Subject: Corded robotic pool cleaner for our pool kits

We supply accessories to a large maker of family pools, who wants to pack a corded robotic floor cleaner with each kit. We expect 60,000 a year. Prices are reopened every autumn and usually fall by 3%, so the robot with its cable should cost us no more than 110 euros ex works.

The pools are up to 10 m long and 5 m deep, with chlorinated water of 5 to 45 °C and strong sun. In a two-hour cycle the robot must find its own way over the floor, at 9 m/min or more. It should scrub a strip at least 240 mm wide and filter at least 12 m³/h, holding back grit of 0.25 mm. It must take 2.5 litres of debris, or 1 kg of wet leaves. It has to sink by itself and stay upright.

It runs from our existing poolside supply: 30 V DC, 180 W, with the only switch and a keyed two-pole twist-lock socket. The floating cable is 15 m long and must not kink from twisting. The robot must be IP68 at 5 m.

The robot's bay in the carton is 500 x 460 x 290 mm, and the cable lies beside it. Without cable, the robot may weigh 7.5 kg. Owners lift it out by hand, so its grip must bear 120 N. They must be able to empty it and renew the scrubbing surface without tools. A 12 mm test finger must not reach the pump, even with the robot open.

---

**What the pool asks of the machine**

1. **Load cases.** Water at 5 m presses with 0.05 N/mm². The grip carries 120 N and the debris 10 N. The hardest driving case short of a jam is a full robot slipping its running gear on dry concrete: 8.5 kg x 9.81 x 0.8 = 67 N. The supply gives 6 A.

**Crossing the floor**

2. **Tracks, not four wheels.** The belly is 16 mm off the floor. On wheels 338 mm apart, a drain cover or ledge could ground it between the axles. A track carries it there too, and drives the rear wheel without another gear. A shelf about 4 mm above the track's inner teeth limits how far the lower run can be pushed up.

3. **Tracks without a tensioner.** They are TPE, moulded 1.5% short and stretched on. The front wheel has 40 teeth and the rear 22. The front cap and the rear flange keep the track from running off.

4. **One drive motor, not two.** The price decides this. A second motor would bring another gearhead, sealed flange, bearing, seal pair and motor driver. One motor turns the left front wheel, and the brush shaft carries the drive across to the right one.

5. **Steering by reversing.** Forward, a face ratchet drives the right wheel's pinion. In reverse the ratchet slips, and a sprung pawl drops into one of eight windows in the wheel. The right track can roll back at most 407 / 8 = 51 mm before it holds. The robot then swings round it at 0.173 m/s / 0.368 m = 0.47 rad/s, or 27 degrees a second. It always swings the same way, so the cable needs a swivel.

6. **Drive sizes.** A 17-tooth pinion, module 3, meshes with the front wheel's bare rear half, between the track's two runs.
   - Speed: 60 rpm x 17/40 x 0.407 m = 10.4 m/min.
   - Torque: the dry case needs 67 N x 0.065 m x 17/40 = 1.9 N m. The motor is rated at 2.5 N m.
   - Stall: 5 N m / 0.0255 m = 196 N at the tooth, or 209 N along its pressure line. At 26 mm from the bearing's middle this bends the 10 mm shaft with 32 x 5,400 / (π x 10³) = 55 MPa.
   - A jam on the far side puts 5 x 40/17 x 15/50 = 3.5 N m into the brush shaft. On the hexagon's inscribed circle that is 36 MPa. Bending by the tooth's 250 N, 16.4 mm from the bush's middle, adds 88 MPa. Together they make 108 MPa, and stainless 316 yields at about 200.

**Loosening the dirt**

7. **Brush geared to the wheels.** A 50-tooth ring inside each front wheel meshes with a 15-tooth pinion. The brush turns at 85 rpm, and its 86 mm diameter gives a tip speed of 23 m/min, about twice the travel speed. Its soft tabs reach 3.3 mm below the tracks, so they wipe the floor without lifting the robot.

8. **Six strips on an open core.** A bonded sleeve would mean replacing the whole brush. TPE strips with barbed lips button into slots in a PVC core and change in place. One mould makes all six.

**Moving and filtering the water**

9. **Up through the floor, out through the roof.** A rearward outlet would give no downward force. At an estimated 15 m³/h, 4.2 kg of water leaves the grille each second at about 0.7 m/s, which presses the robot down with about 3 N. That matters, because it weighs only about 3 N under water by estimate.

10. **Impeller straight on the motor.** A 76 mm axial impeller runs at 2,800 rpm in a duct with about 1.4 mm of tip gap. Guard bars and rings leave gaps of 7.2 mm at most, and stay in place when the lid is open.

11. **A basket lifted from above.** A drawer in the belly would mean turning a wet robot over. The basket stands over a 146 x 37 mm inlet, and its rubber flap holds debris in when the pump stops. A closed well round it makes the pump draw through the inlet instead of the cover seams. Two 6 mm vents under the lid let trapped air out, so that the robot sinks.

**Keeping electricity dry**

12. **One sealed box.** Separate motor pods would each need a cable entry and joints. Both motors and the board share a PBT-GF30 box with 3.2 mm walls. Two greased pressure seals close each shaft. The 3 mm O-ring sits in a 2.4 mm groove, a squeeze of 20%. The drive's collar keeps two cover screws 92 mm apart, so a deep rib bridges them.

**Materials and processes at 60,000 a year**

13. Injection moulding suits the housings, wheels and gears, and puts bosses, hooks and guides into the same shot. It asks for draft and even walls.
    - Outer covers: ASA, for the sun. Chassis and well: ABS.
    - Front wheels and impeller: PP-GF30. Pinions, wheel bushes and rear wheels: acetal.
    - Flat rubber, foam and mesh are die cut. The brush core is extruded and sawn. The shaft is turned from hexagon bar.

**Bought parts and wiring**

14. Bought: both motors, shaft seals, a 6900 bearing, O-rings, brush bushes, connector, cable with its plug, swivel, desiccant, pins, clips, washer and screws.

15. The cable passes a rubber grommet and a clamp whose teeth bite 1 mm into its jacket, then plugs into the box. Its 2 x 1.5 mm² cores lose 4.4 A x 0.35 Ω = 1.5 V over 15 m. Short leads join the motors to the board. No wire crosses a moving joint except through the swivel's slip rings.

**Order of assembly**

- Press the bearing into the drive flange. Back its inner ring with a tube while the motor shaft is drawn in, so that the balls take no force. Fit the drive seals afterwards.
- Fit the pump seals, drive unit, connector, pump motor and board to the box. Close it and test it with air. Add the impeller, cable plug and clamp.
- Give the chassis its skirts, drain flaps and brush bushes. Lower in the motor unit, then add the side panels, well, duct and front cover.
- Fit the brush, shaft and gears, then wheels, tracks and caps.
- Drop in the basket, and pin on the lid.

**Service**

- Lift the latch, open the lid and take out the basket by its handle.
- Unbutton worn brush strips by hand.
- Pry off the front caps at their notch. Knock the rear caps out from behind with a rod.

**Check against the request**

- **Size:** met, 449 x 412 x 260 mm over tracks, caps and grille, for a bay of 500 x 460 x 290 mm.
- **Mass:** not shown yet. The program states 6.4 kg, and my tally of the pieces gives about 6.8 kg. That leaves 0.7 kg of the 7.5 kg for the heat spreader, still to be weighed in.
- **Speed and scrubbed width:** the width is met, 272 mm for 240 mm. The tracks run at 10.4 m/min at rated motor speed, a little under 10 with the cable's voltage loss. That is under a tenth above 9 m/min, so their slip has to be measured under water.
- **Flow:** to be tested. The pump motor's rated 0.25 N m is all used at the estimated 15 m³/h.
- **Grit:** the mesh is 0.2 mm. Leakage round its frames is to be tested.
- **Debris:** met for volume, about 3.2 litres beside the inlet chimney for 2.5 litres. Whether 1 kg of wet leaves packs into it is to be tested.
- **Finding its way:** to be tested. Turning to one side only is the price of one motor.
- **Cable twist:** to be tested with the swivel.
- **Sinking upright:** to be tested. 3 N is a thin margin. Weight and buoyancy have to be totalled with the heat spreader.
- **Supply:** to be tested, as is the plug's fit in the keyed socket. Rated load takes 4.4 A x 30 V = 132 W, but the motors' own limits add up to 2.5 + 4.5 = 7 A, which would trip the supply. So the controller must hold both motors together to 5.5 A, or 5.5 x 30 = 165 W of the 180 W, by slowing the pump when the drive pulls hard. This joint limit isn't in the program yet. It would leave the pump 4.3 A beside the drive's rated 1.2 A, but only 3 A beside its limit of 2.5 A. The pump's start, its flow with a full basket and a jam of the tracks at full flow have to be tested.
- **IP68 at 5 m:** to be tested. The scatter of the moulded bearing seat needs watching, with a tolerance worked out from the seals' permitted runout.
- **5 to 45 °C for two hours:** missed at the hot end. The box runs an estimated 25 to 30 K above the water, and the controller stops the motors at 70 °C. Water of 35 °C leaves room; 45 °C does not. An aluminium heat spreader between the motors and the box's walls must cut the rise to 20 K, for 45 + 20 = 65 °C. Its size has to be worked out and tested, and it adds cost and some weight.
- **Sun and chlorine:** to be tested on the chosen resin grades and on the springs, whose 304 steel is the weak spot in chlorine and must become 316.
- **Grip, 120 N:** to be tested. The upward part is 96 / 4 = 24 N per cover screw, but all four stand on one line across the robot and also resist tipping, a load not yet worked out.
- **Emptying and brush change without tools:** met for emptying. The strips are shaped to change by hand, but the force that their barbs need is to be tested. Only friction holds the strips lengthwise, so a hard knock may shift them the 4 mm to the bay's wall. The core needs end stops.
- **Test finger:** met, with gaps of 7.2 mm at most for a 12 mm finger.
- **Cost:** not costed. Before release it must be, heat spreader included, against 110 euros and the yearly 3% fall. The single drive motor, the shared dry box, the common strip mould and wheels that fit either side serve it.

I haven't yet put the heat spreader, the brush core's end stops, the 316 springs or the motors' joint current limit into the model that follows. Their lack holds up the release.

design.py (build123d, millimetres) builds the pieces and their assembly, and ends with product, the parts list, where each made piece names the folder of its shop programs. Its other words: bodies: what moves as one, the first standing still; joins: how the copies of a body hold; joints: a tree, each at 0 in the pose drawn; after: joints that move first; holds_by: the pair that keeps a setting, or hand, or load; stops: copies that meet at the end of a range; couples: gears, screws, belts and cables; followers: pushed along until they touch; rolls: how it runs on the floor; springs: their two ends; cables: drawn only; order: each copy with the way it comes from, and how far; show: about six seconds of the product at work; comes_out: pulls right out; along: threaded on before the wire is fixed; pushed: stays until it is moved on; in_place: wound, tied or threaded where it sits; limbs: a latch, tab or flap that bends as part of its piece; carries: the load of its use; yearly: how many are made in a year; spec: the ratings, loads, sizes and flows of such a product; drives: what moves each axis; tools: tool points with their payload. Part 1 of 3:

FILE: design.py
"""Corded robotic pool cleaner: two tracks, one scrubbing brush, a pump and a filter basket.

x runs across (+x is the robot's left), y rearward from the front axle, z up from the floor.
Housings are drawn about that origin; wheels, gears and small pieces about their own axis, which is their z.
"""
import math
from functools import cache

from build123d import *


# ---------------------------------------------------------------- sizes
WALL = 2.5  # covers
SEAM = 0.6  # gap between two covers
DRAFT = 1.0
FINE = 0.6  # draft of ribs, teeth, bores and deep walls

# Running gear
TRACK_X, TRACK_W = 165.5, 36.5  # inner edge, width
BAND, TREAD_H, COG_H = 3.5, 3.5, 4.8
TRACK_COGS, FRONT_TEETH, REAR_TEETH = 98, 40, 22
FRONT_Z = 70
FRONT_R = FRONT_Z - TREAD_H - BAND / 2  # to the middle of the band
TRACK_PITCH = 2 * math.pi * FRONT_R / FRONT_TEETH
REAR_R = FRONT_R * REAR_TEETH / FRONT_TEETH
REAR_Z = REAR_R + BAND / 2 + TREAD_H
RUN = 336.0  # straight length of the band, settled below so that the cogs come out even
for _ in range(8):
    SLOPE = 2 * math.atan((FRONT_R - REAR_R) / RUN)
    RUN = (TRACK_COGS * TRACK_PITCH - FRONT_R * (math.pi + SLOPE) - REAR_R * (math.pi - SLOPE)) / 2
REAR_Y = RUN
AXLES_APART, AXLES_TILT = math.hypot(RUN, FRONT_R - REAR_R), math.degrees(SLOPE / 2)
TRACK_STRETCH = 0.015  # a track is moulded this much shorter than it lies on its wheels
WHEEL_X, WHEEL_W, WEB_Z, WEB_T, HUB_L = 165, 33, 22, 3, 26  # thrust face; then lengths from it
STUB_D, STUB_FLAT, BUSH_D, HUB_D = 20, (8.8, 7), 25, 31  # the flat, from the axis and along it, keys the bush
STUB_WALL, STUB_RIBS, STUB_END = 2.7, 8, WHEEL_X + HUB_L + 0.3
FRONT_CAP_D, REAR_FLANGE_D = 122, 78
FRONT_ROOT_R, FRONT_MOUTH_R, REAR_MOUTH_R = 55.5, 53, 25.2
FRONT_WINDOWS, REAR_WINDOWS = (28, 44, 24, 8), (17.5, 23, 50, 4)  # in the webs: inner and outer radius, degrees, number
FRONT_HOOKS, REAR_HOOKS, CAP_BARB, CAP_SEAT = (1.4, 26.5, 33.5), (1.9, 12.5, 19), 0.7, 1.4  # of the caps: thickness, and the sides' distances from the middle

# Gears
DRIVE_MODULE, DRIVE_TEETH, DRIVE_Z = 3, 17, 78
DRIVE_Y = math.sqrt((DRIVE_MODULE * (FRONT_TEETH + DRIVE_TEETH) / 2) ** 2 - (DRIVE_Z - FRONT_Z) ** 2)
RING_MODULE, RING_TEETH, PINION_TEETH, PINION_TOOTH = 2, 50, 15, 3.3  # the pinions' teeth are thicker than the ring's
GEAR_X, GEAR_W, BACKLASH, DRIVE_FLATS = 166.3, 14, 0.3, 6

# Steering, on the right side
RATCHET_TEETH, RATCHET_R, RATCHET_Z, RATCHET_H, RATCHET_RAMP = 6, (6.2, 10.3), 2.2, 1.8, 4.6  # lengths run from GEAR_X
STEERING_Z, STEERING_W, STEERING_LIFT = RATCHET_Z + RATCHET_H + 0.05, 12, 2.4
CLUTCH_SEAT, WASHER_Z, WASHER = STEERING_Z + 2.4, 15, (8.4, 16, 1.6)
CLUTCH_SPRING = (14.4, 0.9, WASHER_Z - CLUTCH_SEAT, 13)  # diameter, wire, fitted and free length
PAWL, PAWL_NOSE_R, PAWL_H = [(24, 0), (36, 0), (36, 10), (26, 10), (24, 8)], 29, 2.8  # the cut corner keys it
PAWL_PLAY, PAWL_LAND, PAWL_RAMP = 0.7, 4, 11.5  # degrees
PAWL_FLOOR, PAWL_SEAT, PAWL_LIFT = -5, WEB_Z - 2.5, 3.5  # lengths run from WHEEL_X
PAWL_SPRING = (6, 0.4, PAWL_SEAT - PAWL_FLOOR, 34)

# Brush
BRUSH_LEAN = 30  # degrees ahead of straight below the front axle
BRUSH_ARM = RING_MODULE * (RING_TEETH - PINION_TEETH) / 2
BRUSH_Y, BRUSH_Z = -BRUSH_ARM * math.sin(math.radians(BRUSH_LEAN)), FRONT_Z - BRUSH_ARM * math.cos(math.radians(BRUSH_LEAN))
BRUSH_L, BRUSH_D, SLEEVE_D = 272, 86, 54  # the soft tabs reach 3.3 past the tracks, and press on the floor with about 1 N in all
FIN_ROWS, FIN_TABS, SWEPT_TABS, FIN_SWEEP = 18, 22, 5, 2.4
FIN_T, TAB_H = (1.2, 0.8), (BRUSH_D - SLEEVE_D) / 2  # thickness at root and tip; height
STRIPS = 6
STRIP_HALF, FIN_FIRST = 180 / STRIPS, 26  # degrees from a strip's middle to its edge, and to its first row
FIN_SLIT = 1.5
FIN_STEP, FIN_SWEEPS = (BRUSH_L + FIN_SLIT) / FIN_TABS, [FIN_SWEEP * max(SWEPT_TABS - min(k, FIN_TABS - 1 - k), 0) for k in range(FIN_TABS)]
CORE_D, CORE_WALL, CORE_SLOT, SLEEVE_GRIP, SLEEVE_STRETCH = 49, 1.8, 4.4, 0.1, 0.02
HEX_AF, SHAFT_END_D, SHAFT_L = 7.938, 7.8, 371  # 5/16 inch hexagon bar
JOURNAL_D, JOURNAL_X = 16, BRUSH_L / 2 + 1

# Skin. Hull rows: z, front, rear, half width, bow of the front, taper of the rear, fullness in front and behind
HULL = [(80, -46, 301, 160, 17, 2, 7.8, 6.4), (110, -44, 318, 159, 12, 0, 8, 6.7), (135, -41, 331, 158, 10, -3, 7.4, 7), (158, -37, 339, 156, 9, -3, 6.4, 7),
        (184, -29, 333, 148, 11, 0, 4.9, 6.5), (210, -17, 326, 135, 12, 10, 3.4, 5.6), (235, -1, 315, 119, 14, 21, 2.5, 4.6), (264, 21, 299, 96, 16, 30, 2, 3)]
HULL_WIDEST, TAIL_BOW = 100, 5
ROOF = [(-52, 135), (-31, 171), (-15, 190), (0, 203), (25, 218), (54, 231), (88, 241), (135, 249), (184, 254), (229, 256), (275, 256), (350, 251)]  # y, z
ROOF_CROWN = 8
SCOOP = [(105, -52, 80, 26), (123, -26, 95, 33), (141, -3, 101, 38), (159, 16, 104.5, 36), (177, 30, 107, 28), (195, 40, 109, 22), (213, 45, 111, 20),
         (231, 47, 112.5, 20), (249, 48, 114, 20)]  # z, rear, half width, corner radius
SCOOP_BLEND, SHOULDER_BLEND, LEDGE_BLEND, SHELF_BLEND = 3, 5, 5, 3.5
SHOULDER_LINE = (112.7, 113.7, 24, 95)  # x and y of a fine groove along each side of the top
TONGUE_Y, TONGUE_R, TONGUE_RIBS = 91, 6, (46, 62)
PIP_AT, APRON_Z, APRON_HALF, APRON_RIBS = (153.6, 153.7), 81.5, 112, 19
COVER_EDGE = [(-70, 88), (-32, 88, 9), (-16, 114, 30), (29, 131)]  # y, z, radius
BELT_TOP = [(29, 131), (79, 153, 200), (178, 185, 6), (256, 176, 20), (292, 184, 20), (360, 184)]
LID_SEAM = [(89, 239), (140, 172)]
DECK_Z, DECK_FALL = 147.5, 0.172  # the ledges' underside at y = 0, and its fall to the rear
LEDGE = [(159, 18), (194, 34, 4), (194, 156, 6), (177, 202, 20), (150, 256), (140, 256), (150, 53.5), (159, 53.5)]
BAR_FRONT = [(0, 189), (92, 189, 22), (106.2, 176.5), (110.2, 216.5), (94, 212, 30), (0, 212)]  # x, z of one half
BAR_SEAT_Y, BAR_SCREW = 22, (99, 199)
GRILLE = [(67, 100), (58, 180, 200), (36, 256, 26), (0, 256)]  # half of the innermost rib
GRILLE_RIBS, GRILLE_PITCH, GRILLE_OPEN_Y, GRILLE_SPINE_X, RIB = 4, 11.7, 222, 17, 1.2  # RIB: half a rib's thickness
GROMMET_AT, GROMMET_TILT, GROMMET_D, CABLE_D = (93, 67, 233.2), 18, 37, 11
GROMMET_NECK, GROMMET_SLIT = 29, 1.2  # the hole passes the cable's plugs, and the grommet opens to go round the cable
SWIVEL_D, SWIVEL_L, SWIVEL_PART, SWIVEL_PIN = 26, 80, 56, (16, 26)  # in the cable; it passes that hole too. Its halves part at SWIVEL_PART
CABLE_GRIP = 8  # how deep the cable is moulded into the swivel and the supply's plug

# Lid and latch
HINGE_X, HINGE_Y, HINGE_Z, HINGE_PIN, LID_OPEN = 40, 330.5, 198, (4, 12), 100
POST_HALF, LUG_HALF, STOP_HALF, LID_RIB_X = 2.2, 6, 7, 8.4  # to either side of a hinge's middle
LATCH_HALF, LATCH_FRONT, LATCH_REAR, LATCH_LIP_Z, HOOK_X = 66, 52, 77.6, 223, 32
HOOK_WINDOW = [(50, 212.3), (67, 212.7), (63.2, 217.8), (50, 234.3)]  # y, z
LATCH_Y, LATCH_Z, LATCH_PIN, LATCH_OPEN = 71, 228, (3, 10), 25
SPRING_AT, TAIL_X, TAIL_Z, TAIL_END, LATCH_EAR_X = (52, 88), (43, 57), 225.5, 92, 62
LINER_Z, LINER_T, LINER_SCREWS, LINER_WELL_Z = 198, 2.2, [(88, 128), (97, 246)], 222
LINER_SPRUE = (0, 200, LINER_Z - 2)
VENT_D, VENT_Y = 6, 44  # two air vents in the liner, ahead of and behind the basket's middle
CHANNEL, FLOAT_T = [(34, 85, 28), (87, 222, 60), (58, 299, 28)], 10  # half of the outlet channel

# Chassis
FLOOR_Z, FLOOR_T, SIDE_X, RAIL_X, SHELF_X = 16, 3, 160, 164.5, 193
CHEEK_R, HOOD_Z, BAY_X, TUB_STEP_Y = 58, 85, 140, 260
COVER_SCREWS = [(60, 15, 132), (128, 15, 168)]  # x, y, z of the joint; a driver reaches them between the brush's tabs
PANEL_SCREWS_Y, PANEL_SCREW_DROP = (85, 160, 235), 12
INLET_Y, INLET_L, INLET_W, COLLAR_H = 234, 146, 37, 14
SKIRT_Y, SKIRT_L, SKIRT_T, SKIRT_H = (INLET_Y - 32, INLET_Y + 32), 190, 2, 13
SKIRT_BARBS, SKIRT_HOLE, SKIRT_HOLE_Z = (-85, -37.5, 37.5, 85), 4, 8
DRAIN_AT, DRAIN_PEGS, PEG_HOLE = (117, 222), [(-9, -27), (9, -27)], 4.2

# Motor unit
BOX = (-100, 128, 46, 162)  # x and y of the outside at the rim
BOX_Z, BOX_TOP, BOX_LOW, BOX_STEP_X, BOX_WALL, BOX_R, BOX_FLANGE = 34, 132, 88, -45, 3.2, 10, 11
END_SCREWS, END_RIB_T, BOX_BOSS_H = [(BOX[1] + 6.5, 136), (BOX[1] + 1.7, BOX[2] - 1.7)], 2.8, 8.5  # the drive's collar keeps these two screws far apart
BOX_SCREWS = [(x, y) for x in (-85, -20, 45, 108) for y in (BOX[2] - 6.5, BOX[3] + 6.5)] + [(BOX[0] - 6.5, 76), (BOX[0] - 6.5, 132), *END_SCREWS]
BOX_FEET = [(x, y) for x in (-65, 90) for y in (68, 140)]
COLLAR_X, SPIGOT_D, FLANGE_PCD, MOTOR_X, MOTOR_HOLES = 143, 60, 80, 125, 35
SEAL_D, SEAL_W, SEALS, SEAL_BOSS_D = 22, 6, 2, 29  # two seals in a row on each shaft, with grease between them
BEARING, BEARING_Z, MOTOR_PILOT_D = (10, 22, 6), 1.3, 25  # 6900
WEB_BORE = 14.4  # between the bearing and the seals; it passes a tube that backs the inner ring while the shaft is pressed in
PUMP_Y, PUMP_Z, PUMP_HOLES, PUMP_PILOT_D, PUMP_SEAL_Z = 121, 116, 53, 26, 127
IMPELLER_Z, IMPELLER_D, IMPELLER_PITCH, BLADES, BLADE_ANGLE, BLADE_T = 150, 76, 32, 3, 100, 2.4
DUCT_D, DUCT_SCREWS = 78.4, [(x, PUMP_Y + y) for x in (-36, 36) for y in (-32, 32)]
GUARD_RINGS, GUARD_BARS = (7.5, 15.4, 23.3, 31.2), 30  # no gap is over 7.2 wide
CLAMP_AT, CLAMP_SPAN, CLAMP_BORE, CLAMP_TEETH, SOCKET_AT = (55, 64, 148), 22, 9, (-6, 0, 6), (-70, 68)
BOARD_AT, BOARD_SIZE, BOARD_HOLES = (-66, 104, 60), (56, 96), [(23, -43), (-18, -43), (23, 43), (-18, 39)]
SUPPLY_PLUG, PUMP_PLUG, DRIVE_PLUG, PLUG_H = (-20, -29, 3.96), (-20, 27, 3.96), (-20, -1, 2.5), 12  # on the board: middle of the two pins, and their pitch
DESICCANT_AT, DESICCANT_SIZE = (80, 138), (44, 26, 10)

# Basket
BASKET_Y, BASKET_H, BASKET_FOOT, BASKET_LEAN, BASKET_WALL = INLET_Y, 173, (102, 50), 11, 2  # it fits either way round
BASKET_Z = FLOOR_Z + FLOOR_T
BASKET_TILT = math.degrees(math.atan(BASKET_LEAN / BASKET_H))
BASKET_RIM, BASKET_SCREWS = (125, 68), [(x, y) for x in (-119.5, 119.5) for y in (-40, 40)]
PANEL_T, PANEL_H, MESH_T, MESH_INSET = 3, 170.6, 0.3, 5
BASKET_GATE, GATE_SINK = (0, 33), 0.8
CHIMNEY_H, CHIMNEY_LEAD, FLAP_T, FLAP_PEGS = 38, 1.8, 1.5, [(x, 16) for x in (-55, 0, 55)]
GUIDE_X, GUIDE_Y, GUIDE_Z, GUIDE_PLAY = 60, 30, BASKET_Z + COLLAR_H + 5, 0.8  # ribs centre the basket before it reaches the collar
GASKET_T, GASKET_W, GASKET_SQUEEZE = 4, 6.2, 1.3
HANDLE_HALF, HANDLE_REACH, HANDLE_T = 103, 51, 4

# Filter well. Rows: z, half width, front, rear, corner radius
WELL_TOP, WELL_WALL, WELL_GAP = BASKET_Z + BASKET_H - WALL - 0.4, 2.4, 0.3
WELL = [(BASKET_Z, 122.6, 174.4, 299.6, 13.6), (42, 123, 174, 300, 14), (100, 124, 167, 301, 15), (WELL_TOP, 125.6, 165.4, 302.6, 16.6)]
WELL_SCREWS = [(116, 182.5), (117.6, 272)]
PLENUM = [(46, 72, 24), (104, 175)]  # half of the room round the impeller's intake

# Thread-forming screws: diameter, length, head diameter, head height
SMALL, MEDIUM, LARGE = (2.9, 13, 5.5, 2.4), (3.5, 13, 6.6, 2.9), (4.2, 16, 8, 3.5)
SIDES = (1, -1)


# ---------------------------------------------------------------- drawing aids
def tan(degrees):
    return math.tan(math.radians(degrees))


def polar(r, degrees):
    return r * math.cos(math.radians(degrees)), r * math.sin(math.radians(degrees))


def turned(point, centre, degrees):
    """A point of a plane, turned about a centre."""
    (c, s), u, v = polar(1, degrees), point[0] - centre[0], point[1] - centre[1]
    return centre[0] + u * c - v * s, centre[1] + u * s + v * c


def mirrored(half):
    """A whole outline from its +x half; points on the centre line drop out of straight edges."""
    half = [p for p in half if p[0]]
    return half + [(-p[0], *p[1:]) for p in half[::-1]]


def box(x0, x1, y0, y1, r=0):
    return [(x0, y0, r), (x1, y0, r), (x1, y1, r), (x0, y1, r)]


def corners(points, grow=0.0, z=0.0):
    """An outline through (x, y) or (x, y, radius), moved outward by grow: for each corner its point, or the three points of its arc."""
    spots = [Vector(p[0], p[1], z) for p in points]
    hand = math.copysign(1, sum(a.cross(b).Z for a, b in zip(spots, spots[1:] + spots[:1])))
    found = []
    for k, p in enumerate(points):
        a, b = (spots[k] - spots[k - 1]).normalized(), (spots[(k + 1) % len(spots)] - spots[k]).normalized()
        at = spots[k] + Vector(a.Y + b.Y, -a.X - b.X) * (hand * grow / (1 + a.dot(b)))
        if len(p) < 3 or not p[2]:
            found.append([at])
            continue
        r, half = max(p[2] + grow * math.copysign(1, hand * a.cross(b).Z), 0.3), math.acos(a.dot(b)) / 2
        found.append([at - a * r * math.tan(half), at + (b - a).normalized() * r * (1 / math.cos(half) - 1), at + b * r * math.tan(half)])
    return found


def edges_through(found):
    edges = []
    for this, following in zip(found, found[1:] + found[:1]):
        edges += [Edge.make_three_point_arc(*this)] if len(this) > 1 else []
        edges += [Edge.make_line(this[-1], following[0])] if (this[-1] - following[0]).length > 1e-6 else []
    return edges


def outline(points, grow=0.0, z=0.0):
    return Wire(edges_through(corners(points, grow, z)))


def ruled(*levels):
    """A straight loft through outlines at several heights, whose faces stay planes and cones."""
    levels = [edges_through(level) for level in levels]
    faces = [Face(Wire(levels[0])), Face(Wire(levels[-1]))]
    for low, high in zip(levels, levels[1:]):
        for a, b in zip(low, high):
            if a.geom_type == GeomType.LINE and (a % 0).cross(b % 0).length < 1e-9:
                faces.append(Face(Wire.make_polygon([a @ 0, a @ 1, b @ 1, b @ 0])))
            elif a.geom_type == GeomType.CIRCLE and (a.arc_center - b.arc_center).cross(Vector(0, 0, 1)).length < 1e-7 and (a % 0).cross(b % 0).length < 1e-9:
                faces.append(Face.revolve(Edge.make_line(a @ 0, b @ 0), math.degrees(a.length / a.radius), Axis(a.arc_center, (a @ 0 - a.arc_center).cross(a % 0))))
            else:
                faces.append(Face.make_surface_from_curves(a, b))
    return Solid(Shell(faces))


def prism(points, z0, z1, draft=0.0, grow=0.0, plane=Plane.XY):
    """An outline carried from z0 to z1 of a plane; it narrows on the way by the draft."""
    if not draft:
        return plane * Solid.extrude(Face(outline(points, grow, z0)), (0, 0, z1 - z0))
    return plane * ruled(corners(points, grow, z0), corners(points, grow - abs(z1 - z0) * tan(draft), z1))


def stack(rows, grow=0.0):
    """A solid through rounded rectangles (z, x0, x1, y0, y1, radius)."""
    return ruled(*(corners(box(*row[1:]), grow, row[0]) for row in rows))


def rod(d, z0, z1, draft=0.0, at=(0, 0), plane=Plane.XY):
    """A pin of diameter d at z0 that runs to z1 and narrows by the draft."""
    base, length = Plane((*at[:2], z0), (1, 0, 0), (0, 0, z1 - z0)), abs(z1 - z0)
    return plane * (Solid.make_cone(d / 2, d / 2 - length * tan(draft), length, base) if draft else Solid.make_cylinder(d / 2, length, base))


def spun(points, degrees=360):
    """A solid of revolution about z, from corners (r, z) or (r, z, radius)."""
    return Solid.revolve(Plane.XZ * Face(outline(points)), degrees, Axis.Z)


def pilot(screw, mouth, end, at=(0, 0), plane=Plane.XY):
    """The cored hole for a thread-forming screw, with its lead-in."""
    r, way = round(0.8 * screw[0], 1) / 2, math.copysign(1, end - mouth)
    tip = r - abs(end - mouth) * tan(FINE)
    return plane * (Pos(*at[:2]) * spun([(0, mouth - way), (r + 0.5, mouth - way), (r + 0.5, mouth), (r, mouth + way * 0.6), (tip, end), (0, end)]))


def clearance(screw):
    return screw[0] + 0.5


def both(shape):
    """A feature and its mirror image on the other side."""
    return [shape, shape.mirror(Plane.YZ)]


def hexagon(af):
    return [polar(af / math.sqrt(3), 60 * k) for k in range(6)]


def gear(module, teeth, tip, root, thick, z0, z1):
    """Involute teeth, 20 degrees, the first along +x; thick at the pitch circle. They narrow by their draft from z0 to z1."""
    pitch = module * teeth / 2
    base = pitch * math.cos(math.radians(20))

    def section(z, grow):
        def flank(r, k, hand):
            roll = math.acos(min(base / r, 1))
            half = (thick + 2.13 * grow) / (2 * pitch) + tan(20) - math.radians(20) - math.tan(roll) + roll
            return Vector(*polar(r, 360 * k / teeth + hand * math.degrees(half)), z)
        found, low, high = [], root + grow, tip + grow
        radii = (max(low, base + 0.3 + grow), (max(low, base) + high) / 2, high)
        for k in range(teeth):
            foot = [[[flank(low, k, hand)]] if low < radii[0] else [] for hand in SIDES]
            found += [*foot[1], [flank(r, k, -1) for r in radii], [flank(r, k, 1) for r in radii[::-1]], *foot[0]]
        return found
    return ruled(section(z0, 0), section(z1, -abs(z1 - z0) * tan(FINE)))


SIDE = Plane.YZ  # draws in y and z, runs along x
FRONT = Plane.XZ  # draws in x and z, runs along -y


def axle(side, x, y, z, angle=0.0):
    """On an axis across the robot, with the piece's z pointing outward on that side."""
    return Plane((side * x, y, z), (0, *polar(1, angle)), (side, 0, 0)).location


def deck(y):
    return DECK_Z - DECK_FALL * y


# ---------------------------------------------------------------- the skin, from which the covers are cut
def hull_point(row, degrees):
    z, front, rear, half, bow, taper, full_front, full_rear = row
    c, s = polar(1, degrees)
    full = full_front if s < 0 else full_rear
    k = (abs(c) ** full + abs(s) ** full) ** (-1 / full)
    u, v = c * k, s * k
    if s < 0:
        return Vector(u * half, HULL_WIDEST + v * (HULL_WIDEST - front) + bow * (u * v) ** 2, z)
    return Vector(u * (half - taper * v * v), HULL_WIDEST + v * (rear - HULL_WIDEST) - TAIL_BOW * abs(u) * v * v, z)


@cache
def hull(depth=0.0):
    """Front, flanks and tail, at a depth under the outer face."""
    rings, angles = [], [-90 + 7.5 * k for k in range(25)]
    for k, row in enumerate(HULL):
        points = []
        for a in angles:
            along = hull_point(row, a + 0.5) - hull_point(row, a - 0.5)
            up = hull_point(HULL[min(k + 1, len(HULL) - 1)], a) - hull_point(HULL[max(k - 1, 0)], a)
            normal = along.cross(up).normalized()
            points.append(hull_point(row, a) - Vector(normal.X, normal.Y) * (depth / (1 - normal.Z ** 2)))
        ways = [Vector(points[1].X, 0), Vector(-points[-2].X, 0)]
        left = Edge.make_spline(points, ways, parameters=list(range(len(points))), scale=False)
        rings.append(Wire([left, left.mirror(Plane.YZ)]))
    return Solid.make_loft(rings)


@cache
def roof(depth=0.0):
    """All that lies under the crowned top."""
    spots, sections = [Vector(*p) for p in ROOF], []
    ways = [(spots[min(k + 1, len(spots) - 1)] - spots[max(k - 1, 0)]).normalized() for k in range(len(spots))]
    for x, drop in ((-180, ROOF_CROWN), (0, 0), (180, ROOF_CROWN)):
        line = [Vector(x, p.X + w.Y * depth + drop, p.Y - w.X * depth - drop) for p, w in zip(spots, ways)]
        foot = [line[-1], Vector(x, 370, 40), Vector(x, -90, 40), line[0]]
        sections.append(Wire([Edge.make_spline(line), *(Edge.make_line(a, b) for a, b in zip(foot, foot[1:]))]))
    return Solid.make_loft(sections)


@cache
def dome(depth=0.0):
    with BuildPart() as skin:
        add(hull(depth) & roof(depth))
        if not depth:
            fillet(max(skin.faces(), key=lambda f: f.center().Z).edges(), SHOULDER_BLEND)
    return skin.part


@cache
def scoop(depth=0.0):
    """The hand's recess under the grip bar, with the finger pocket under the latch and less the bar's two seats."""
    rows = []
    for k, (z, rear, half, r) in enumerate(SCOOP):
        low, high = SCOOP[max(k - 1, 0)], SCOOP[min(k + 1, len(SCOOP) - 1)]
        back, out = (depth * math.hypot(1, (high[i] - low[i]) / (high[0] - low[0])) for i in (1, 2))
        rows.append((z, -half - out, half + out, -150, rear + back, r + out))
    half = LATCH_HALF + SEAM
    pocket = stack([(194 - 1.6 * depth, -half + 1.2, half - 1.2, 0, 33, 3), (210 - depth / 2, -half + 0.9, half - 0.9, 0, 59.6, 3), (255, -half, half, 0, 61.2, 3)], depth)
    seats = both(prism(box(92, 130, BAR_SEAT_Y, 70), 210 - depth, 150, -DRAFT, -depth))
    return Solid.make_loft([outline(box(*row[1:]), 0, row[0]) for row in rows]).fuse(pocket).cut(*seats)


def belt(gap=0.0):
    """The room of the left side panel, between the white covers and the deck."""
    low = [(360, deck(360)), (58, deck(58))]
    return prism([(53, 141.5), *BELT_TOP[1:], *low], 0, 200, FINE, gap + SIDE_X * tan(FINE), SIDE)


def seam_y(z):
    (y0, z0), (y1, z1) = LID_SEAM
    return y0 + (y1 - y0) * (z - z0) / (z1 - z0)


def cover_room(grow=0.0):
    """What the front cover takes of the skin, seen from the side."""
    return prism([*COVER_EDGE, BELT_TOP[1], (seam_y(173), 173), (seam_y(270), 270), (-70, 270)], -200, 200, 0, grow, SIDE)


def tongue(front):
    """The outline of the latch and the lid's tongue behind it, which rounds into the lid's seam."""
    return mirrored([(LATCH_HALF, front), (LATCH_HALF, TONGUE_Y, TONGUE_R), (LATCH_HALF + 10, TONGUE_Y), (LATCH_HALF + 10, 110)])


def latch_gap():
    return prism(tongue(56), 227, 270, -3, SEAM - 0.2)


def hook_windows():
    return both(prism(HOOK_WINDOW, HOOK_X - 5, HOOK_X + 5, plane=SIDE))


def bar_screw_holes():
    return both(rod(clearance(LARGE), -BAR_SEAT_Y + 1, -BAR_SEAT_Y - 4, 0, BAR_SCREW, FRONT))


def hollowed(outer, inner):
    """The wall between two bodies that stand on one plane."""
    (foot, *outside), (opening, *inside) = (body.faces().sort_by(Axis.Z) for body in (outer, inner))
    return Solid(Shell([*outside, *inside, Face(foot.outer_wire(), [opening.outer_wire()])]))


@cache
def cover_inside():
    with BuildPart() as room:
        add(dome(WALL).cut(scoop(WALL)))
        for x, y, z in COVER_SCREWS:  # bosses for the screws from below
            add(both(rod(8.6, z, 225, -FINE, (x, y)).cut(pilot(LARGE, z, 226, (x, y)))), mode=Mode.SUBTRACT)
    return room.part


@cache
def cover_outside():
    with BuildPart() as outside:
        add(dome().cut(scoop()))
        fillet([e for e in outside.edges() if SCOOP[0][0] < min((e @ 0).Z, (e @ 1).Z) and max((e @ 0).Z, (e @ 1).Z) < 175 and e.center().Y < -20], SCOOP_BLEND)
        add(both(prism(box(*SHOULDER_LINE), 200, 260).cut(roof(0.5))), mode=Mode.SUBTRACT)
    return outside.part


def grommet_hole():
    return rod(GROMMET_NECK - 1.6, 220, 250, -3.5, GROMMET_AT)


@cache
def make_front_cover():
    with BuildPart() as cover:
        add(hollowed(cover_outside(), cover_inside()) & cover_room(-SEAM / 2))
        add(latch_gap(), mode=Mode.SUBTRACT)
        add(hook_windows(), mode=Mode.SUBTRACT)
        add(bar_screw_holes(), mode=Mode.SUBTRACT)
        add(grommet_hole(), mode=Mode.SUBTRACT)
    return cover.part


BAR_BACK = [(-60, 150), (-26, 150), (-17, 176), (2, 187), (BAR_SEAT_Y - 1, 208), (BAR_SEAT_Y - 1, 220), (-60, 220)]  # y, z


def bar_room(depth=0.0):
    """The grip bar as seen from the front; it widens to the rear by its draft."""
    return prism(mirrored(BAR_FRONT), -30, 40, DRAFT, 0.3 - depth, FRONT)


def bar_seat(z):
    return BAR_SEAT_Y - (210 - z) * tan(DRAFT)


def bar_notches():
    return both(prism(box(HOOK_X - 2.5, HOOK_X + 2.5, 210.6, 215), -18, -30, plane=FRONT))


@cache
def make_grip_bar():
    with BuildPart() as bar:
        add(bar_room() & roof())
        ribs = [prism(box(x - 0.8, x + 0.8, 180, 220), 20, -30, FINE, 0.1, FRONT) for x in range(-75, 76, 30)]
        add((bar_room(WALL) & roof(WALL)).cut(*ribs), mode=Mode.SUBTRACT)
        add(prism(BAR_BACK, -120, 120, plane=SIDE), mode=Mode.INTERSECT)
        x, z = BAR_SCREW  # at each end a boss and a web bear on the cover's seat
        post = rod(8, -BAR_SEAT_Y - 1, 30, -FINE, BAR_SCREW, FRONT).fuse(prism(box(x - 0.8, x + 0.8, 190, 209), -BAR_SEAT_Y - 1, 30, -FINE, 0, FRONT))
        seat = prism([(bar_seat(z), z) for z in (150, 230)] + [(60, 230), (60, 150)], 80, 120, plane=SIDE)
        add(both(post.cut(seat) & roof(WALL / 2)))
        add(both(pilot(LARGE, -bar_seat(z), 30, BAR_SCREW, FRONT) & roof(WALL + 0.2)), mode=Mode.SUBTRACT)
        add(bar_notches(), mode=Mode.SUBTRACT)
    return bar.part


def grille_band(inner, outer, draft):
    """The U-shaped strip between two distances from the grille's innermost rib."""
    return prism(mirrored(GRILLE), 236, 270, draft, outer).cut(prism(mirrored(GRILLE), 236, 271, -draft, inner))


def grille_webs():
    return both(prism(box(GRILLE_SPINE_X - RIB, GRILLE_SPINE_X + RIB, 200, 330), 236, 270, FINE))


def grille_spines():
    return [web & prism([(212, 245), (212, 252), (240, 258.6, 40), (291, 258.6), (291, 245)], -30, 30, plane=SIDE) for web in grille_webs()]


def grille_slots():
    """The pump's outlet: four rows of slots between the ribs."""
    open_part = prism(box(-110, 110, GRILLE_OPEN_Y, 320), 240, 265, -DRAFT).cut(*grille_webs())
    return [slot for k in range(GRILLE_RIBS) for slot in (grille_band((k - 1) * GRILLE_PITCH + RIB, k * GRILLE_PITCH - RIB, -FINE) & open_part).solids()]


def lid_room(gap=SEAM / 2):
    """What the lid takes of the skin: behind the seam and above the side panels, with a tongue up to the latch."""
    room = prism([(seam_y(160), 160), (370, 160), (370, 270), (seam_y(270), 270)], -190, 190, 0, -gap, SIDE).cut(*both(belt(gap)))
    return room.fuse(prism(tongue(LATCH_REAR + 0.9), 227, 269))


KNUCKLE = [(HINGE_Y + 1.6, 184.6), (HINGE_Y + 6.4, HINGE_Z, 5.5)]  # y, z: the rear edge that the lid's lugs and the well's posts share


def at_hinges(*shapes):
    return [Pos(side * HINGE_X) * shape for side in SIDES for shape in shapes]


def hinge_lugs():
    return at_hinges(*both(prism([*KNUCKLE, (322, 217), (320, 210), (326, KNUCKLE[0][1])], POST_HALF + 0.4, LUG_HALF, plane=SIDE)))


def hinge_slots():
    """Where the posts pass through the lid's tail."""
    return at_hinges(prism([(315, 180), (340, 180), (340, HINGE_Z - 1), (HINGE_Y, HINGE_Z - 1), (326, HINGE_Z + 6.4), (315, HINGE_Z + 6.4)], -POST_HALF - 0.4, POST_HALF + 0.4, plane=SIDE))


def hinge_ribs():
    """They carry the push of the open lid's stops up into the roof."""
    rib = prism(box(LID_RIB_X - 0.65, LID_RIB_X + 0.65, 308, 340), 184.6, 256, -FINE)
    return at_hinges(*both(rib & prism([(300, 208), (324, 184.6), (345, 184.6), (345, 260), (300, 260)], 0, 20, plane=SIDE)))


@cache
def lid_outside():
    crest = prism([(146, 241), (146, 247), (176, 256.5, 100), (235, 259.5, 300), (280, 259.5, 100), (305, 256), (305, 241)], -110, 110, plane=SIDE)
    with BuildPart() as outside:
        add(dome())
        add([grille_band(k * GRILLE_PITCH - RIB, k * GRILLE_PITCH + RIB, FINE) & crest for k in range(GRILLE_RIBS)])
        add(grille_spines())
        add([rib & roof(-0.7) for x in TONGUE_RIBS for rib in both(prism(box(x - 1, x + 1, 85, 101, 0.9), 230, 250))])
        add(hinge_lugs())
    return outside.part


@cache
def lid_inside():
    with BuildPart() as room:
        add(dome(WALL))
        for at in LINER_SCREWS:
            add(both(rod(7.2, LINER_WELL_Z, 262, -FINE, at).cut(pilot(MEDIUM, LINER_WELL_Z, 263, at))), mode=Mode.SUBTRACT)
        add(both(prism(box(SPRING_AT[0] - 5, SPRING_AT[0] + 5, 90, 91.4), TAIL_Z + WALL, 250, -FINE)), mode=Mode.SUBTRACT)  # the latch's stops
        add(hinge_ribs(), mode=Mode.SUBTRACT)
    return room.part


def lid_pin_holes():
    return at_hinges(rod(HINGE_PIN[0] + 0.3, -LUG_HALF, LUG_HALF, 0, (HINGE_Y, HINGE_Z), SIDE))


def latch_swing():
    return rod(25.2, -LATCH_HALF - 1, LATCH_HALF + 1, 0, (LATCH_Y, LATCH_Z), SIDE)


@cache
def make_lid():
    with BuildPart() as lid:
        add(hollowed(lid_outside(), lid_inside()) & lid_room())
        add(grille_slots(), mode=Mode.SUBTRACT)
        add(latch_swing(), mode=Mode.SUBTRACT)
        add(hinge_slots(), mode=Mode.SUBTRACT)
        add(lid_pin_holes(), mode=Mode.SUBTRACT)
    return lid.part


def tub_x(z):
    """The inside of the chassis' side wall."""
    return SIDE_X - 3.7 + (z - FLOOR_Z) * tan(FINE)


def panel_screw(y):
    return y, deck(y) - PANEL_SCREW_DROP


def panel_tab(y):
    """A tab of the side panel that reaches down inside the chassis."""
    foot = panel_screw(y)[1] - 6
    return [(y - 12, deck(y - 12) + 2), (y - 7, foot, 4), (y + 7, foot, 4), (y + 12, deck(y + 12) + 2)]


def tab_x(y):
    return tub_x(panel_screw(y)[1] - 6)


def ledge_section(end):
    return [(10, deck(10)), (end, deck(end)), (end, deck(end) + 3), (10, deck(10) + 3)]


def ledge_cove():
    """The blend from the flank into the ledge's top."""
    def section(y):
        z = deck(y) + 3
        x = max(point.X for point, _ in hull().find_intersection_points(Axis((0, y, z + LEDGE_BLEND), (1, 0, 0))))
        cove = [(x - 1.5, z - 1), (x + 2 * LEDGE_BLEND, z - 1), (x + 0.6, z + 0.6, LEDGE_BLEND), (x - 1.5, z + 2 * LEDGE_BLEND)]
        return FRONT.offset(-y) * outline(cove)
    return Solid.make_loft([section(y) for y in range(50, 251, 40)])


@cache
def make_left_panel():
    with BuildPart() as panel:
        add(hull() & belt(-SEAM / 2))
        add(prism(ledge_section(300), 130, 200, FINE, 0.3, SIDE) & prism(LEDGE, 80, 160))
        add(ledge_cove() & prism(LEDGE, 80, 170, 0, -0.3) & belt(-SEAM))
        add(rod(5, 150, 170, 0, PIP_AT, SIDE) & hull(-0.5))
        add(hull(WALL), mode=Mode.SUBTRACT)
        add(prism(box(-5, SEAM / 2, 280, 360), 70, 200), mode=Mode.SUBTRACT)
        for y in PANEL_SCREWS_Y:
            at, inner = panel_screw(y), tab_x(y)
            add(prism(panel_tab(y), inner - WALL, inner, plane=SIDE))
            add(rod(7.6, inner - 1, inner - 13, DRAFT, at, SIDE))
            add(pilot(MEDIUM, inner, inner - 11, at, SIDE), mode=Mode.SUBTRACT)
    return panel.part


def make_right_panel():
    with BuildPart() as panel:
        add(make_left_panel())
        mirror(about=Plane.YZ, mode=Mode.REPLACE)
    return panel.part


HOOK, BARB = [(53.8, 229.4), (54.4, 213), (57.2, 213), (57.4, 230.2)], [(56, 213), (57.6, 213), (62.4, 217.8), (56, 225.8)]  # y, z


def upright(x0, x1):
    """A slab across the latch that narrows downward by its draft."""
    return prism(box(x0, x1, 0, 140), 238, 210, FINE)


def latch_pin_holes():
    return both(rod(LATCH_PIN[0] + 0.3, LATCH_EAR_X, LATCH_EAR_X + 4, 0, (LATCH_Y, LATCH_Z), SIDE))


@cache
def make_latch():
    axis = (LATCH_Y, LATCH_Z)
    with BuildPart() as latch:
        add(prism(box(-LATCH_HALF, LATCH_HALF, LATCH_FRONT, LATCH_REAR, 2), LATCH_LIP_Z, 250, FINE) & roof())
        add(prism(box(-70, 70, LATCH_FRONT + 2.2, 90), 220, 250, FINE) & roof(WALL), mode=Mode.SUBTRACT)
        corner = prism(box(LATCH_Y + 1, 90, 230, 250), -70, 70, plane=SIDE).cut(rod(24.4, -71, 71, 0, axis, SIDE))
        add(corner, mode=Mode.SUBTRACT)
        add(both(prism(HOOK, 0, LATCH_HALF, plane=SIDE) & upright(HOOK_X - 4, HOOK_X + 4)))
        add(both(prism(BARB, 0, LATCH_HALF, plane=SIDE) & upright(HOOK_X - 2, HOOK_X + 2)))
        ear = [(LATCH_Y - 3.8, LATCH_Z - 3.8, 3.7), (LATCH_Y + 3.8, LATCH_Z - 3.8, 3.7), (LATCH_Y + 4, 235.6), (LATCH_Y - 4, 233.2)]
        add(both(prism(ear, 0, 70, plane=SIDE) & upright(LATCH_EAR_X + 0.2, LATCH_EAR_X + 3.6)))
        tail = [(74.6, 235.8), (74.8, TAIL_Z), (TAIL_END, TAIL_Z), (TAIL_END, TAIL_Z + WALL), (78, TAIL_Z + WALL), (77.3, 236.4)]
        add(both(prism(tail, 0, 70, plane=SIDE) & upright(*TAIL_X)))
        add(both(rod(4, TAIL_Z + 1, TAIL_Z - 2.5, 8, SPRING_AT)))
        add(latch_pin_holes(), mode=Mode.SUBTRACT)
    return latch.part


def make_grommet():
    r, neck = CABLE_D / 2, GROMMET_NECK / 2 - 0.3
    with BuildPart() as grommet:
        with BuildSketch(Plane.XZ):
            make_face(outline([(r, -6), (neck, -6), (neck + 2.3, -WALL - 1), (neck + 2.3, -WALL), (neck, -WALL), (neck, 0), (GROMMET_D / 2, 0), (GROMMET_D / 2, 3.4, 2), (12, 4.2), (11.5, 3),
                               (10, 3), (9.5, 5.5, 1), (r, 5.5)]).edges())
        revolve(axis=Axis.Z)
        add(prism(box(0, GROMMET_D, -GROMMET_SLIT / 2, GROMMET_SLIT / 2), -7, 7), mode=Mode.SUBTRACT)
    return grommet.part


# ---------------------------------------------------------------- under the lid
def liner_wells():
    """The hollows in which the liner's screws sit."""
    return [w for at in LINER_SCREWS for w in both(rod(9, LINER_WELL_Z - WALL, LINER_Z - 1, -1.5, at))]


def liner_pin_holes():
    return both(rod(LATCH_PIN[0], LATCH_EAR_X - 5, LATCH_EAR_X + 1, 0, (LATCH_Y, LATCH_Z), SIDE))


def gasket_band(inner, outer, z0, z1, draft=0.0):
    """A strip along the basket's lip, between two distances from the lip's middle."""
    return prism(RIM_LIP, z0, z1, draft, outer - RIM_LIP_T / 2).cut(prism(RIM_LIP, z0, z1, -draft, inner - RIM_LIP_T / 2))


def gasket_ribs():
    """The gasket is pushed in between them."""
    edge = GASKET_W / 2 - 0.2
    return [Pos(0, BASKET_Y) * gasket_band(*band, LINER_Z + 0.5, LINER_Z - 2, DRAFT) for band in ((-edge - 1.3, -edge), (edge, edge + 1.3))]


@cache
def make_lid_liner():
    """Covers the basket, and leads the pump's water back to the grille."""
    top = LINER_Z + LINER_T
    heel = turned((80, TAIL_Z), (LATCH_Y, LATCH_Z), -LATCH_OPEN)
    with BuildPart() as liner:
        add(prism(mirrored(CHANNEL), top - 1, 262, FINE, 2.5) & dome(WALL + 0.4))
        add(prism(mirrored([(64, 66.5, 2), (64, 98, 4), (120, 100, 8), (120, 286, 14), (100, 304, 10)]), LINER_Z, top))
        add(prism(mirrored(CHANNEL), top, 263, -FINE), mode=Mode.SUBTRACT)
        add(rod(DUCT_D, LINER_Z - 1, top, 0, (0, PUMP_Y)) & prism(mirrored(CHANNEL), LINER_Z - 2, top + 1), mode=Mode.SUBTRACT)
        for at in LINER_SCREWS:
            add(both(rod(13.2, LINER_WELL_Z, top - 1, -1.5, at)))
            add(both(rod(clearance(MEDIUM), LINER_Z, LINER_WELL_Z + 1, 0, at)), mode=Mode.SUBTRACT)
        add(liner_wells(), mode=Mode.SUBTRACT)
        add(gasket_ribs())
        # The vents let the air out of the basket's top, so that the robot sinks; while the pump runs, only filtered water passes them, inward
        add([rod(VENT_D, LINER_Z, top, -DRAFT, (0, BASKET_Y + way * VENT_Y)) for way in SIDES], mode=Mode.SUBTRACT)
        add(rod(4, LINER_Z + 1, LINER_SPRUE[2], 3, LINER_SPRUE))  # what is left of the sprue
        ear = prism([(LATCH_Y - 4.3, top - 1), (LATCH_Y + 12, top - 1), (LATCH_Y + 3.4, LATCH_Z - 9), (LATCH_Y + 3.2, LATCH_Z + 3.5, 3.1), (LATCH_Y - 3.5, LATCH_Z + 3.5, 3.1)], 50, 70, plane=SIDE)
        add(both(ear & prism(box(LATCH_EAR_X - 3.4, LATCH_EAR_X, 50, 100), LATCH_Z + 4, top - 2, -FINE)))
        add(liner_pin_holes(), mode=Mode.SUBTRACT)
        add(both(rod(4.4, top - 1, top + 8, 3, SPRING_AT)))
        add(both(prism(box(SPRING_AT[0] - 8.5, SPRING_AT[0] - 6, 82, 86), heel[1] - (86 - heel[0]) * tan(LATCH_OPEN), top - 1, -FINE)))  # stops of the open latch
    return liner.part


def make_gasket():
    with BuildPart() as gasket:
        with BuildSketch():
            add(Face(outline(RIM_LIP, (GASKET_W - RIM_LIP_T) / 2)))
            add(Face(outline(RIM_LIP, -(GASKET_W + RIM_LIP_T) / 2)), mode=Mode.SUBTRACT)
        extrude(amount=GASKET_T)
    return gasket.part


FLOAT, FLOAT_HOLE = [(-24, -24, 5), (26, -23, 5), (27, 72, 5), (1, 72, 5)], 13


def make_float():
    with BuildPart() as block:
        with BuildSketch():
            add(Face(outline(FLOAT)))
            Circle(FLOAT_HOLE / 2, mode=Mode.SUBTRACT)
        extrude(amount=FLOAT_T)
    return block.part


LATCH_SPRING = (6.5, 0.6, TAIL_Z - LINER_Z - LINER_T, 32)


def coil(d, wire, fitted, _free):
    with BuildPart() as spring:
        with BuildSketch():
            Circle(d / 2)
            Circle(d / 2 - wire, mode=Mode.SUBTRACT)
        extrude(amount=fitted)
    return spring.part


def make_latch_spring():
    return coil(*LATCH_SPRING)


# ---------------------------------------------------------------- chassis
def tub_plan(z, wall, front):
    """The tub's outline at a height: outside with no wall, inside with one. Its rear is."""
    out, back, x = (z - FLOOR_Z) * tan(DRAFT) - wall, (z - FLOOR_Z) * 0.12, tub_x(z) + (0 if wall else 1)
    return corners(mirrored([(x, front), (x, TUB_STEP_Y + out), (147 + out, TUB_STEP_Y + out), (145 + out, 280 + back - wall / 3), (127 + out / 2, 290.5 + back - wall)]), 0, z)


def tub_room():
    low = ruled(tub_plan(FLOOR_Z + FLOOR_T, FLOOR_T, 31), tub_plan(56, FLOOR_T, 30.4), tub_plan(HOOD_Z + FLOOR_T, FLOOR_T, 5.5))
    return low.fuse(ruled(tub_plan(HOOD_Z + FLOOR_T, FLOOR_T, -90), tub_plan(160, FLOOR_T, -90)))


def brush_bay(front=-90):
    return stack([(z, -BAY_X - 0.4 + z * tan(FINE), BAY_X + 0.4 - z * tan(FINE), front, y, 0) for z, y in ((0, 28.2), (55, 27.4), (HOOD_Z, 4))])


def pod_rooms():
    """The hollows of the two blocks that carry the brush."""
    return both(stack([(z, BAY_X + 2.7 + z * tan(FINE), SIDE_X - 2.5 - z * tan(FINE), y0, y1, 0) for z, y0, y1 in ((0, -30.6, 28.2), (34, -30, 27.7), (55, -21, 27.4), (HOOD_Z, -7.6, 4))]))


def between_walls():
    """The room between the side walls: in front it draws upward, behind the tub downward."""
    front = prism(mirrored([(tub_x(-60), -60), (tub_x(220), 220)]), 120, -TUB_STEP_Y + 1, plane=FRONT)
    return front, prism(mirrored([(SIDE_X - 1.8, -60), (SIDE_X - 1.8 - 280 * tan(FINE), 220)]), -TUB_STEP_Y + 1, -440, plane=FRONT)


def cover_wells():
    return [w for x, y, z in COVER_SCREWS for w in both(rod(10, z - FLOOR_T, 50, -DRAFT, (x, y)))]


def pod_vents():
    return both(rod(4, HOOD_Z - 1, HOOD_Z + FLOOR_T + 1, 0, ((BAY_X + SIDE_X) / 2, -2)))


AXLES = [(0, FRONT_Z), (REAR_Y, REAR_Z)]
WHEEL_ANGLE = -AXLES_TILT  # a tooth of each wheel lies on the line through both axles
AT_PAWL = axle(-1, WHEEL_X, *AXLES[0], WHEEL_ANGLE + FRONT_WINDOWS[2] / 2 - PAWL_PLAY)
PAWL_MIDDLE = ((PAWL[0][0] + PAWL[2][0]) / 2, PAWL[2][1] / 2)

def side_holes(side):
    """What the pins of a side core form."""
    holes = [rod(JOURNAL_D + 2, 150, 170, 0, (BRUSH_Y, BRUSH_Z), SIDE), rod(JOURNAL_D + 1.4, BAY_X - 2, 150, 0, (BRUSH_Y, BRUSH_Z), SIDE)]
    holes += [rod(5, 154, 162, 0, (REAR_Y + sum(REAR_WINDOWS[:2]) / 2, REAR_Z), SIDE)]  # a rod through it and the wheel knocks the cap out
    holes += [rod(2.4, 154, 162, 0, (y + 4, z + 4), SIDE) for y, z in AXLES]  # they flood the stub axles
    holes += [rod(clearance(MEDIUM), 154, 162, 0, panel_screw(y), SIDE) for y in PANEL_SCREWS_Y]
    if side > 0:
        return holes + [rod(SEAL_BOSS_D + 0.4, 154, 162, 0, (DRIVE_Y, DRIVE_Z), SIDE)]
    return [h.mirror(Plane.YZ) for h in holes] + [AT_PAWL * rod(3, PAWL_FLOOR + 1, PAWL_FLOOR - 6, 0, PAWL_MIDDLE)]  # it flushes the pawl's socket


def stub_axle():
    """A tube on a flared root, with the boss for the wheel's screw inside it; the ring round it takes the wheel's thrust. z is the robot's x."""
    r, ring, taper = STUB_D / 2, HUB_D / 2, (STUB_END - SIDE_X) * tan(FINE)
    neck = r + (STUB_END - WHEEL_X) * tan(FINE)
    with BuildPart() as stub:
        with BuildSketch(Plane.XZ):
            Polygon((0, SIDE_X - 1), (ring + 0.1, SIDE_X - 1), (ring, WHEEL_X + 0.2), (ring - 2.2, WHEEL_X + 0.2), (ring - 2.3, SIDE_X + 1.5), (neck + 1.2, SIDE_X + 1.5), (neck, WHEEL_X),
                    (r, STUB_END - 0.6), (r - 0.6, STUB_END), (r - STUB_WALL, STUB_END), (r - STUB_WALL - taper, SIDE_X), (4 + taper, SIDE_X), (4, STUB_END), (0, STUB_END), align=None)
        revolve(axis=Axis.Z)
        add(prism(box(STUB_FLAT[0], r + 2, -r, r), STUB_END - STUB_FLAT[1], STUB_END + 1, -FINE, 0.07), mode=Mode.SUBTRACT)
        add(pilot(LARGE, STUB_END, SIDE_X + 1), mode=Mode.SUBTRACT)
    return stub.part


def stub_ribs(reach, first):
    """They tie the stub's root to the wall and its rim, behind the wheel."""
    rib = prism(box(STUB_D / 2, reach, -1.1, 1.1), SIDE_X - 1, RAIL_X - 0.2, DRAFT)
    return [Location((0, 0), first + 360 * k / STUB_RIBS) * rib for k in range(STUB_RIBS)]


def pawl_socket():
    """It stands on the right wall, inside the front wheel: its outside, and its bore with the lead-in."""
    top = WEB_Z - 1.5
    bore = prism(PAWL, PAWL_FLOOR, top + 1, -FINE, 0.15).fuse(ruled(corners(PAWL, 0.3, top - 0.7), corners(PAWL, 1, top)))
    return AT_PAWL * prism(PAWL, top, PAWL_FLOOR - 1, -FINE, 2.3), AT_PAWL * bore


def side_wall():
    """A plate with a rim all round, two stub axles, the brush's boss, and the shelf that guides the lower run of the track."""
    r, low = CHEEK_R, FLOOR_Z - 1
    edge = [(-r, FRONT_Z - r, r - 0.1), (24, FRONT_Z - r), (34, low), (REAR_Y - 30, low), (REAR_Y - 20, 10), (REAR_Y + 31, 10, 30), (REAR_Y + 31, 74, 30), (271, 91), (262, deck(262) - 0.3),
            (56, deck(56) - 0.3), (46, 137), (14, 124), (2, FRONT_Z + r), (-r, FRONT_Z + r, r - 0.1)]
    with BuildPart() as wall:
        add(prism(edge, SIDE_X - 5, RAIL_X, FINE, 0, SIDE))
        add(prism(edge, SIDE_X, RAIL_X + 1, -DRAFT, -2.7, SIDE), mode=Mode.SUBTRACT)
        add(prism(box(70, 298, low + 0.6, low + 4.2), SIDE_X - 1, SHELF_X, FINE, 0, SIDE) & prism([(150, 60), (165, 72), (SHELF_X - 0.1, 88, 8), (SHELF_X - 0.1, 284, 8), (165, 296), (150, 300)], 0, 40))
        add(prism([(SIDE_X - 1, low + 3), (SIDE_X + 5, low + 3), (SIDE_X + 5, low + 4), (SIDE_X - 0.1, low + 4.1, SHELF_BLEND), (SIDE_X - 0.1, low + 9), (SIDE_X - 1, low + 9)], -73, -295, plane=FRONT))
        add(prism([(214, deck(214) - 2), (214, 43, 4), (304, 43), (304, 45), (216, 45, 2), (216, deck(216) - 2)], SIDE_X - 1, RAIL_X - 0.5, DRAFT, 0, SIDE))
        add(rod(23.6, SIDE_X - 1, WHEEL_X, DRAFT, (BRUSH_Y, BRUSH_Z), SIDE))
        for at, reach, first in zip(AXLES, (CHEEK_R - 1, REAR_R), (0, 180 / STUB_RIBS)):
            add([SIDE * (Pos(*at) * rib) & prism(edge, SIDE_X - 5, RAIL_X, 0, -1, SIDE) for rib in stub_ribs(reach, first)])
            add(SIDE * (Pos(*at) * stub_axle()))
        add(between_walls(), mode=Mode.SUBTRACT)
    return wall.part


HOOD = mirrored([(BAY_X - 0.6, -5), (BAY_X - 0.6, -22, 10), (112, -35, 100), (56, -42, 300)])


def apron():
    """A ribbed strip under the hood's front edge, which closes the gap over the brush."""
    def strip(out, *rooms):
        band = prism(HOOD, HOOD_Z + 1, APRON_Z, 2, out).cut(prism(HOOD, HOOD_Z + 1, APRON_Z, -2, -3.2))
        return [band & prism(box(left, right, -50, -25), HOOD_Z + 1, APRON_Z, 2) for left, right in rooms]
    places = [2 * (APRON_HALF - 4) * (k / (APRON_RIBS - 1) - 0.5) for k in range(APRON_RIBS)]
    return strip(-1.3, (-APRON_HALF, APRON_HALF)) + strip(-0.3, *((x - 0.9, x + 0.9) for x in places))


SPRUE_AT, SPRUE_Z = (0, 120), 9
REAR_BRACE = [(133, 280), (137.8, 323.2), (158, 338.4), (158, 335.4), (140.1, 321.9), (135.4, 280)]  # ties the rear axle to the tub
TAIL_SEAT_X, TAIL_SEAT = 18, [(295, 62), (314.5, 87), (314.5, deck(314.5) - 1.23), (309, deck(309) - 1.23), (308, deck(308) - 2), (298.5, deck(298.5) - 2)]  # y, z
BRACE_TOP = [(270, deck(270) - 2), (299, deck(299) - 2), (311, 62), (345, 62)]  # y, z
INLET = box(-INLET_L / 2, INLET_L / 2, INLET_Y - INLET_W / 2, INLET_Y + INLET_W / 2, 3)


def inlet_hole():
    return prism(INLET, FLOOR_Z - 1, BASKET_Z + COLLAR_H, DRAFT, 0.3)


def guide(foot, wall, top):
    """The side view of a rib that leads the basket in, from the basket's middle: a ramp from the wall down to the height from which it fits."""
    return [(foot + GUIDE_PLAY, BASKET_Z), (foot + GUIDE_PLAY + (GUIDE_Z - BASKET_Z) * tan(BASKET_TILT), GUIDE_Z), top, (wall, BASKET_Z)]


def guide_ribs(way, *sizes):
    """Two of them, beside the basket's front (-1) or rear (1)."""
    rib = prism([(BASKET_Y + way * y, z) for y, z in guide(BASKET_FOOT[1], *sizes)], 0, 100, plane=SIDE)
    return both(rib & prism(box(GUIDE_X - 1, GUIDE_X + 1, 150, 320), BASKET_Z, 80, FINE))


def barbed_peg():
    """A rubber flap is buttoned over it; z is 0 on the flap's seat."""
    arrow = prism(mirrored([(1.5, -1), (1.5, FLAP_T + 0.1), (2.8, FLAP_T + 0.1), (2.75, FLAP_T + 0.7), (1, FLAP_T + 3)]), -2, 2, plane=FRONT)
    return arrow & prism(box(-4, 4, -1.45, 1.45), -1, 6, DRAFT)


def peg_windows(places):
    """The mould reaches under the barbs through these; the flap covers them."""
    return [at * window for at in places for window in both(prism(box(1.5, 3.8, -1.6, 1.6), FLAP_T + 0.1, -4, -DRAFT))]


SKIRT_BARB_PLACES = [Location((x, y, FLOOR_Z - SKIRT_H + SKIRT_HOLE_Z)) for x in SKIRT_BARBS for y in SKIRT_Y]
DRAIN_PEG_PLACES = [Location((s * (DRAIN_AT[0] + x), DRAIN_AT[1] + y, FLOOR_Z), (180, 0, 0)) for s in SIDES for x, y in DRAIN_PEGS]
INLET_PEG_PLACES = [Location((*at, CHIMNEY_H)) for at in FLAP_PEGS]


def skirt_windows():
    """The mould reaches the top of the skirts' barbs through these; the basket covers them."""
    return [at * prism(box(-1.2, 1.2, -1.6, 0.7), 1.6, 9, -DRAFT) for at in SKIRT_BARB_PLACES]


@cache
def make_chassis():
    top, lip = FLOOR_Z + FLOOR_T, HOOD_Z + FLOOR_T
    with BuildPart() as chassis:
        add(ruled(tub_plan(FLOOR_Z, 0, 20), tub_plan(150, 0, 20)) & prism([(0, 0), (360, 0), (360, deck(360) - 2), (56, deck(56) - 2), (0, 114)], -170, 170, plane=SIDE))
        add(prism([(-33.2, FLOOR_Z), (-32.8, 35), (-9.2, lip), (40, lip), (40, FLOOR_Z)], -SIDE_X + 1.5, SIDE_X - 1.5, plane=SIDE))
        add(both(prism(REAR_BRACE, 100, FLOOR_Z + 2, FINE, 0.6) & prism([*BRACE_TOP, (345, 0), (270, 0)], 120, 170, plane=SIDE)))
        add(tub_room(), mode=Mode.SUBTRACT)
        socket, bore = pawl_socket()
        add([*both(side_wall()), socket])
        add(bore, mode=Mode.SUBTRACT)
        add(both(prism(TAIL_SEAT, 0, 40, plane=SIDE) & prism(box(TAIL_SEAT_X - 1.3, TAIL_SEAT_X + 1.3, 280, 320), 96, 60, FINE)))  # the side panels' tails stand on these, under the hinge posts
        add(prism(HOOD, HOOD_Z, lip))
        for x, y, z in COVER_SCREWS:  # towers for the front cover
            add(both(rod(15, z + 2.5, 62, -DRAFT, (x, y))))
            add(both(rod(9, z, z + 3, -12, (x, y))) + both(rod(clearance(LARGE), z - 4, z + 1, 0, (x, y))), mode=Mode.SUBTRACT)
        add([brush_bay(), *pod_rooms(), *pod_vents(), *cover_wells()], mode=Mode.SUBTRACT)
        add(side_holes(1) + side_holes(-1), mode=Mode.SUBTRACT)
        add(apron())
        # The floor: inlet with its collar, grooves for the skirts, drain slots and pegs, holes for the motor unit and the well
        add(ruled(corners(INLET, 2.5, top - 1), corners(INLET, 2.3, top + COLLAR_H - 3.5), corners(INLET, 0.9, top + COLLAR_H)))
        add(guide_ribs(1, 55.4, (59.4, 59)))
        add(inlet_hole(), mode=Mode.SUBTRACT)
        for y in SKIRT_Y:
            add(prism(box(-SKIRT_L / 2 - 2.3, SKIRT_L / 2 + 2.3, y - 3, y + 3), FLOOR_Z + 1, FLOOR_Z - 6, DRAFT))
            add(prism(box(-SKIRT_L / 2 + 0.2, SKIRT_L / 2 - 0.2, y - 0.8, y + 0.8), FLOOR_Z, FLOOR_Z - 7, -DRAFT), mode=Mode.SUBTRACT)
        add([at * prism([(-1.5, 1.6), (-0.2, 1.6), (-0.25, 1.1), (-0.95, -0.7), (-1.5, -0.7)], -1, 1, plane=SIDE) for at in SKIRT_BARB_PLACES])
        add([at * barbed_peg() for at in DRAIN_PEG_PLACES])
        add(skirt_windows() + peg_windows(DRAIN_PEG_PLACES), mode=Mode.SUBTRACT)
        for x in (-9, 0, 9):
            add(both(prism(box(DRAIN_AT[0] + x - 3, DRAIN_AT[0] + x + 3, DRAIN_AT[1] - 16, DRAIN_AT[1] + 26, 2.5), FLOOR_Z - 1, top + 1)), mode=Mode.SUBTRACT)
        add([rod(clearance(MEDIUM) + 0.5, FLOOR_Z - 1, top + 1, 0, at) for at in BOX_FEET + mirrored(WELL_SCREWS)], mode=Mode.SUBTRACT)
        add(rod(4.6, FLOOR_Z + 1, SPRUE_Z, 3, SPRUE_AT))  # what is left of the sprue
    return chassis.part


SKIRT = [(-SKIRT_L / 2, SKIRT_H), (-SKIRT_L / 2, 0), *(p for x in range(-75, 76, 25) for p in ((x - 1.5, 0), (x - 1.5, 6), (x + 1.5, 6), (x + 1.5, 0))), (SKIRT_L / 2, 0), (SKIRT_L / 2, SKIRT_H)]
DRAIN_FLAP, INLET_FLAP = box(-17, 17, -33, 31, 4), box(-77, 77, -22.5, 22, 4)
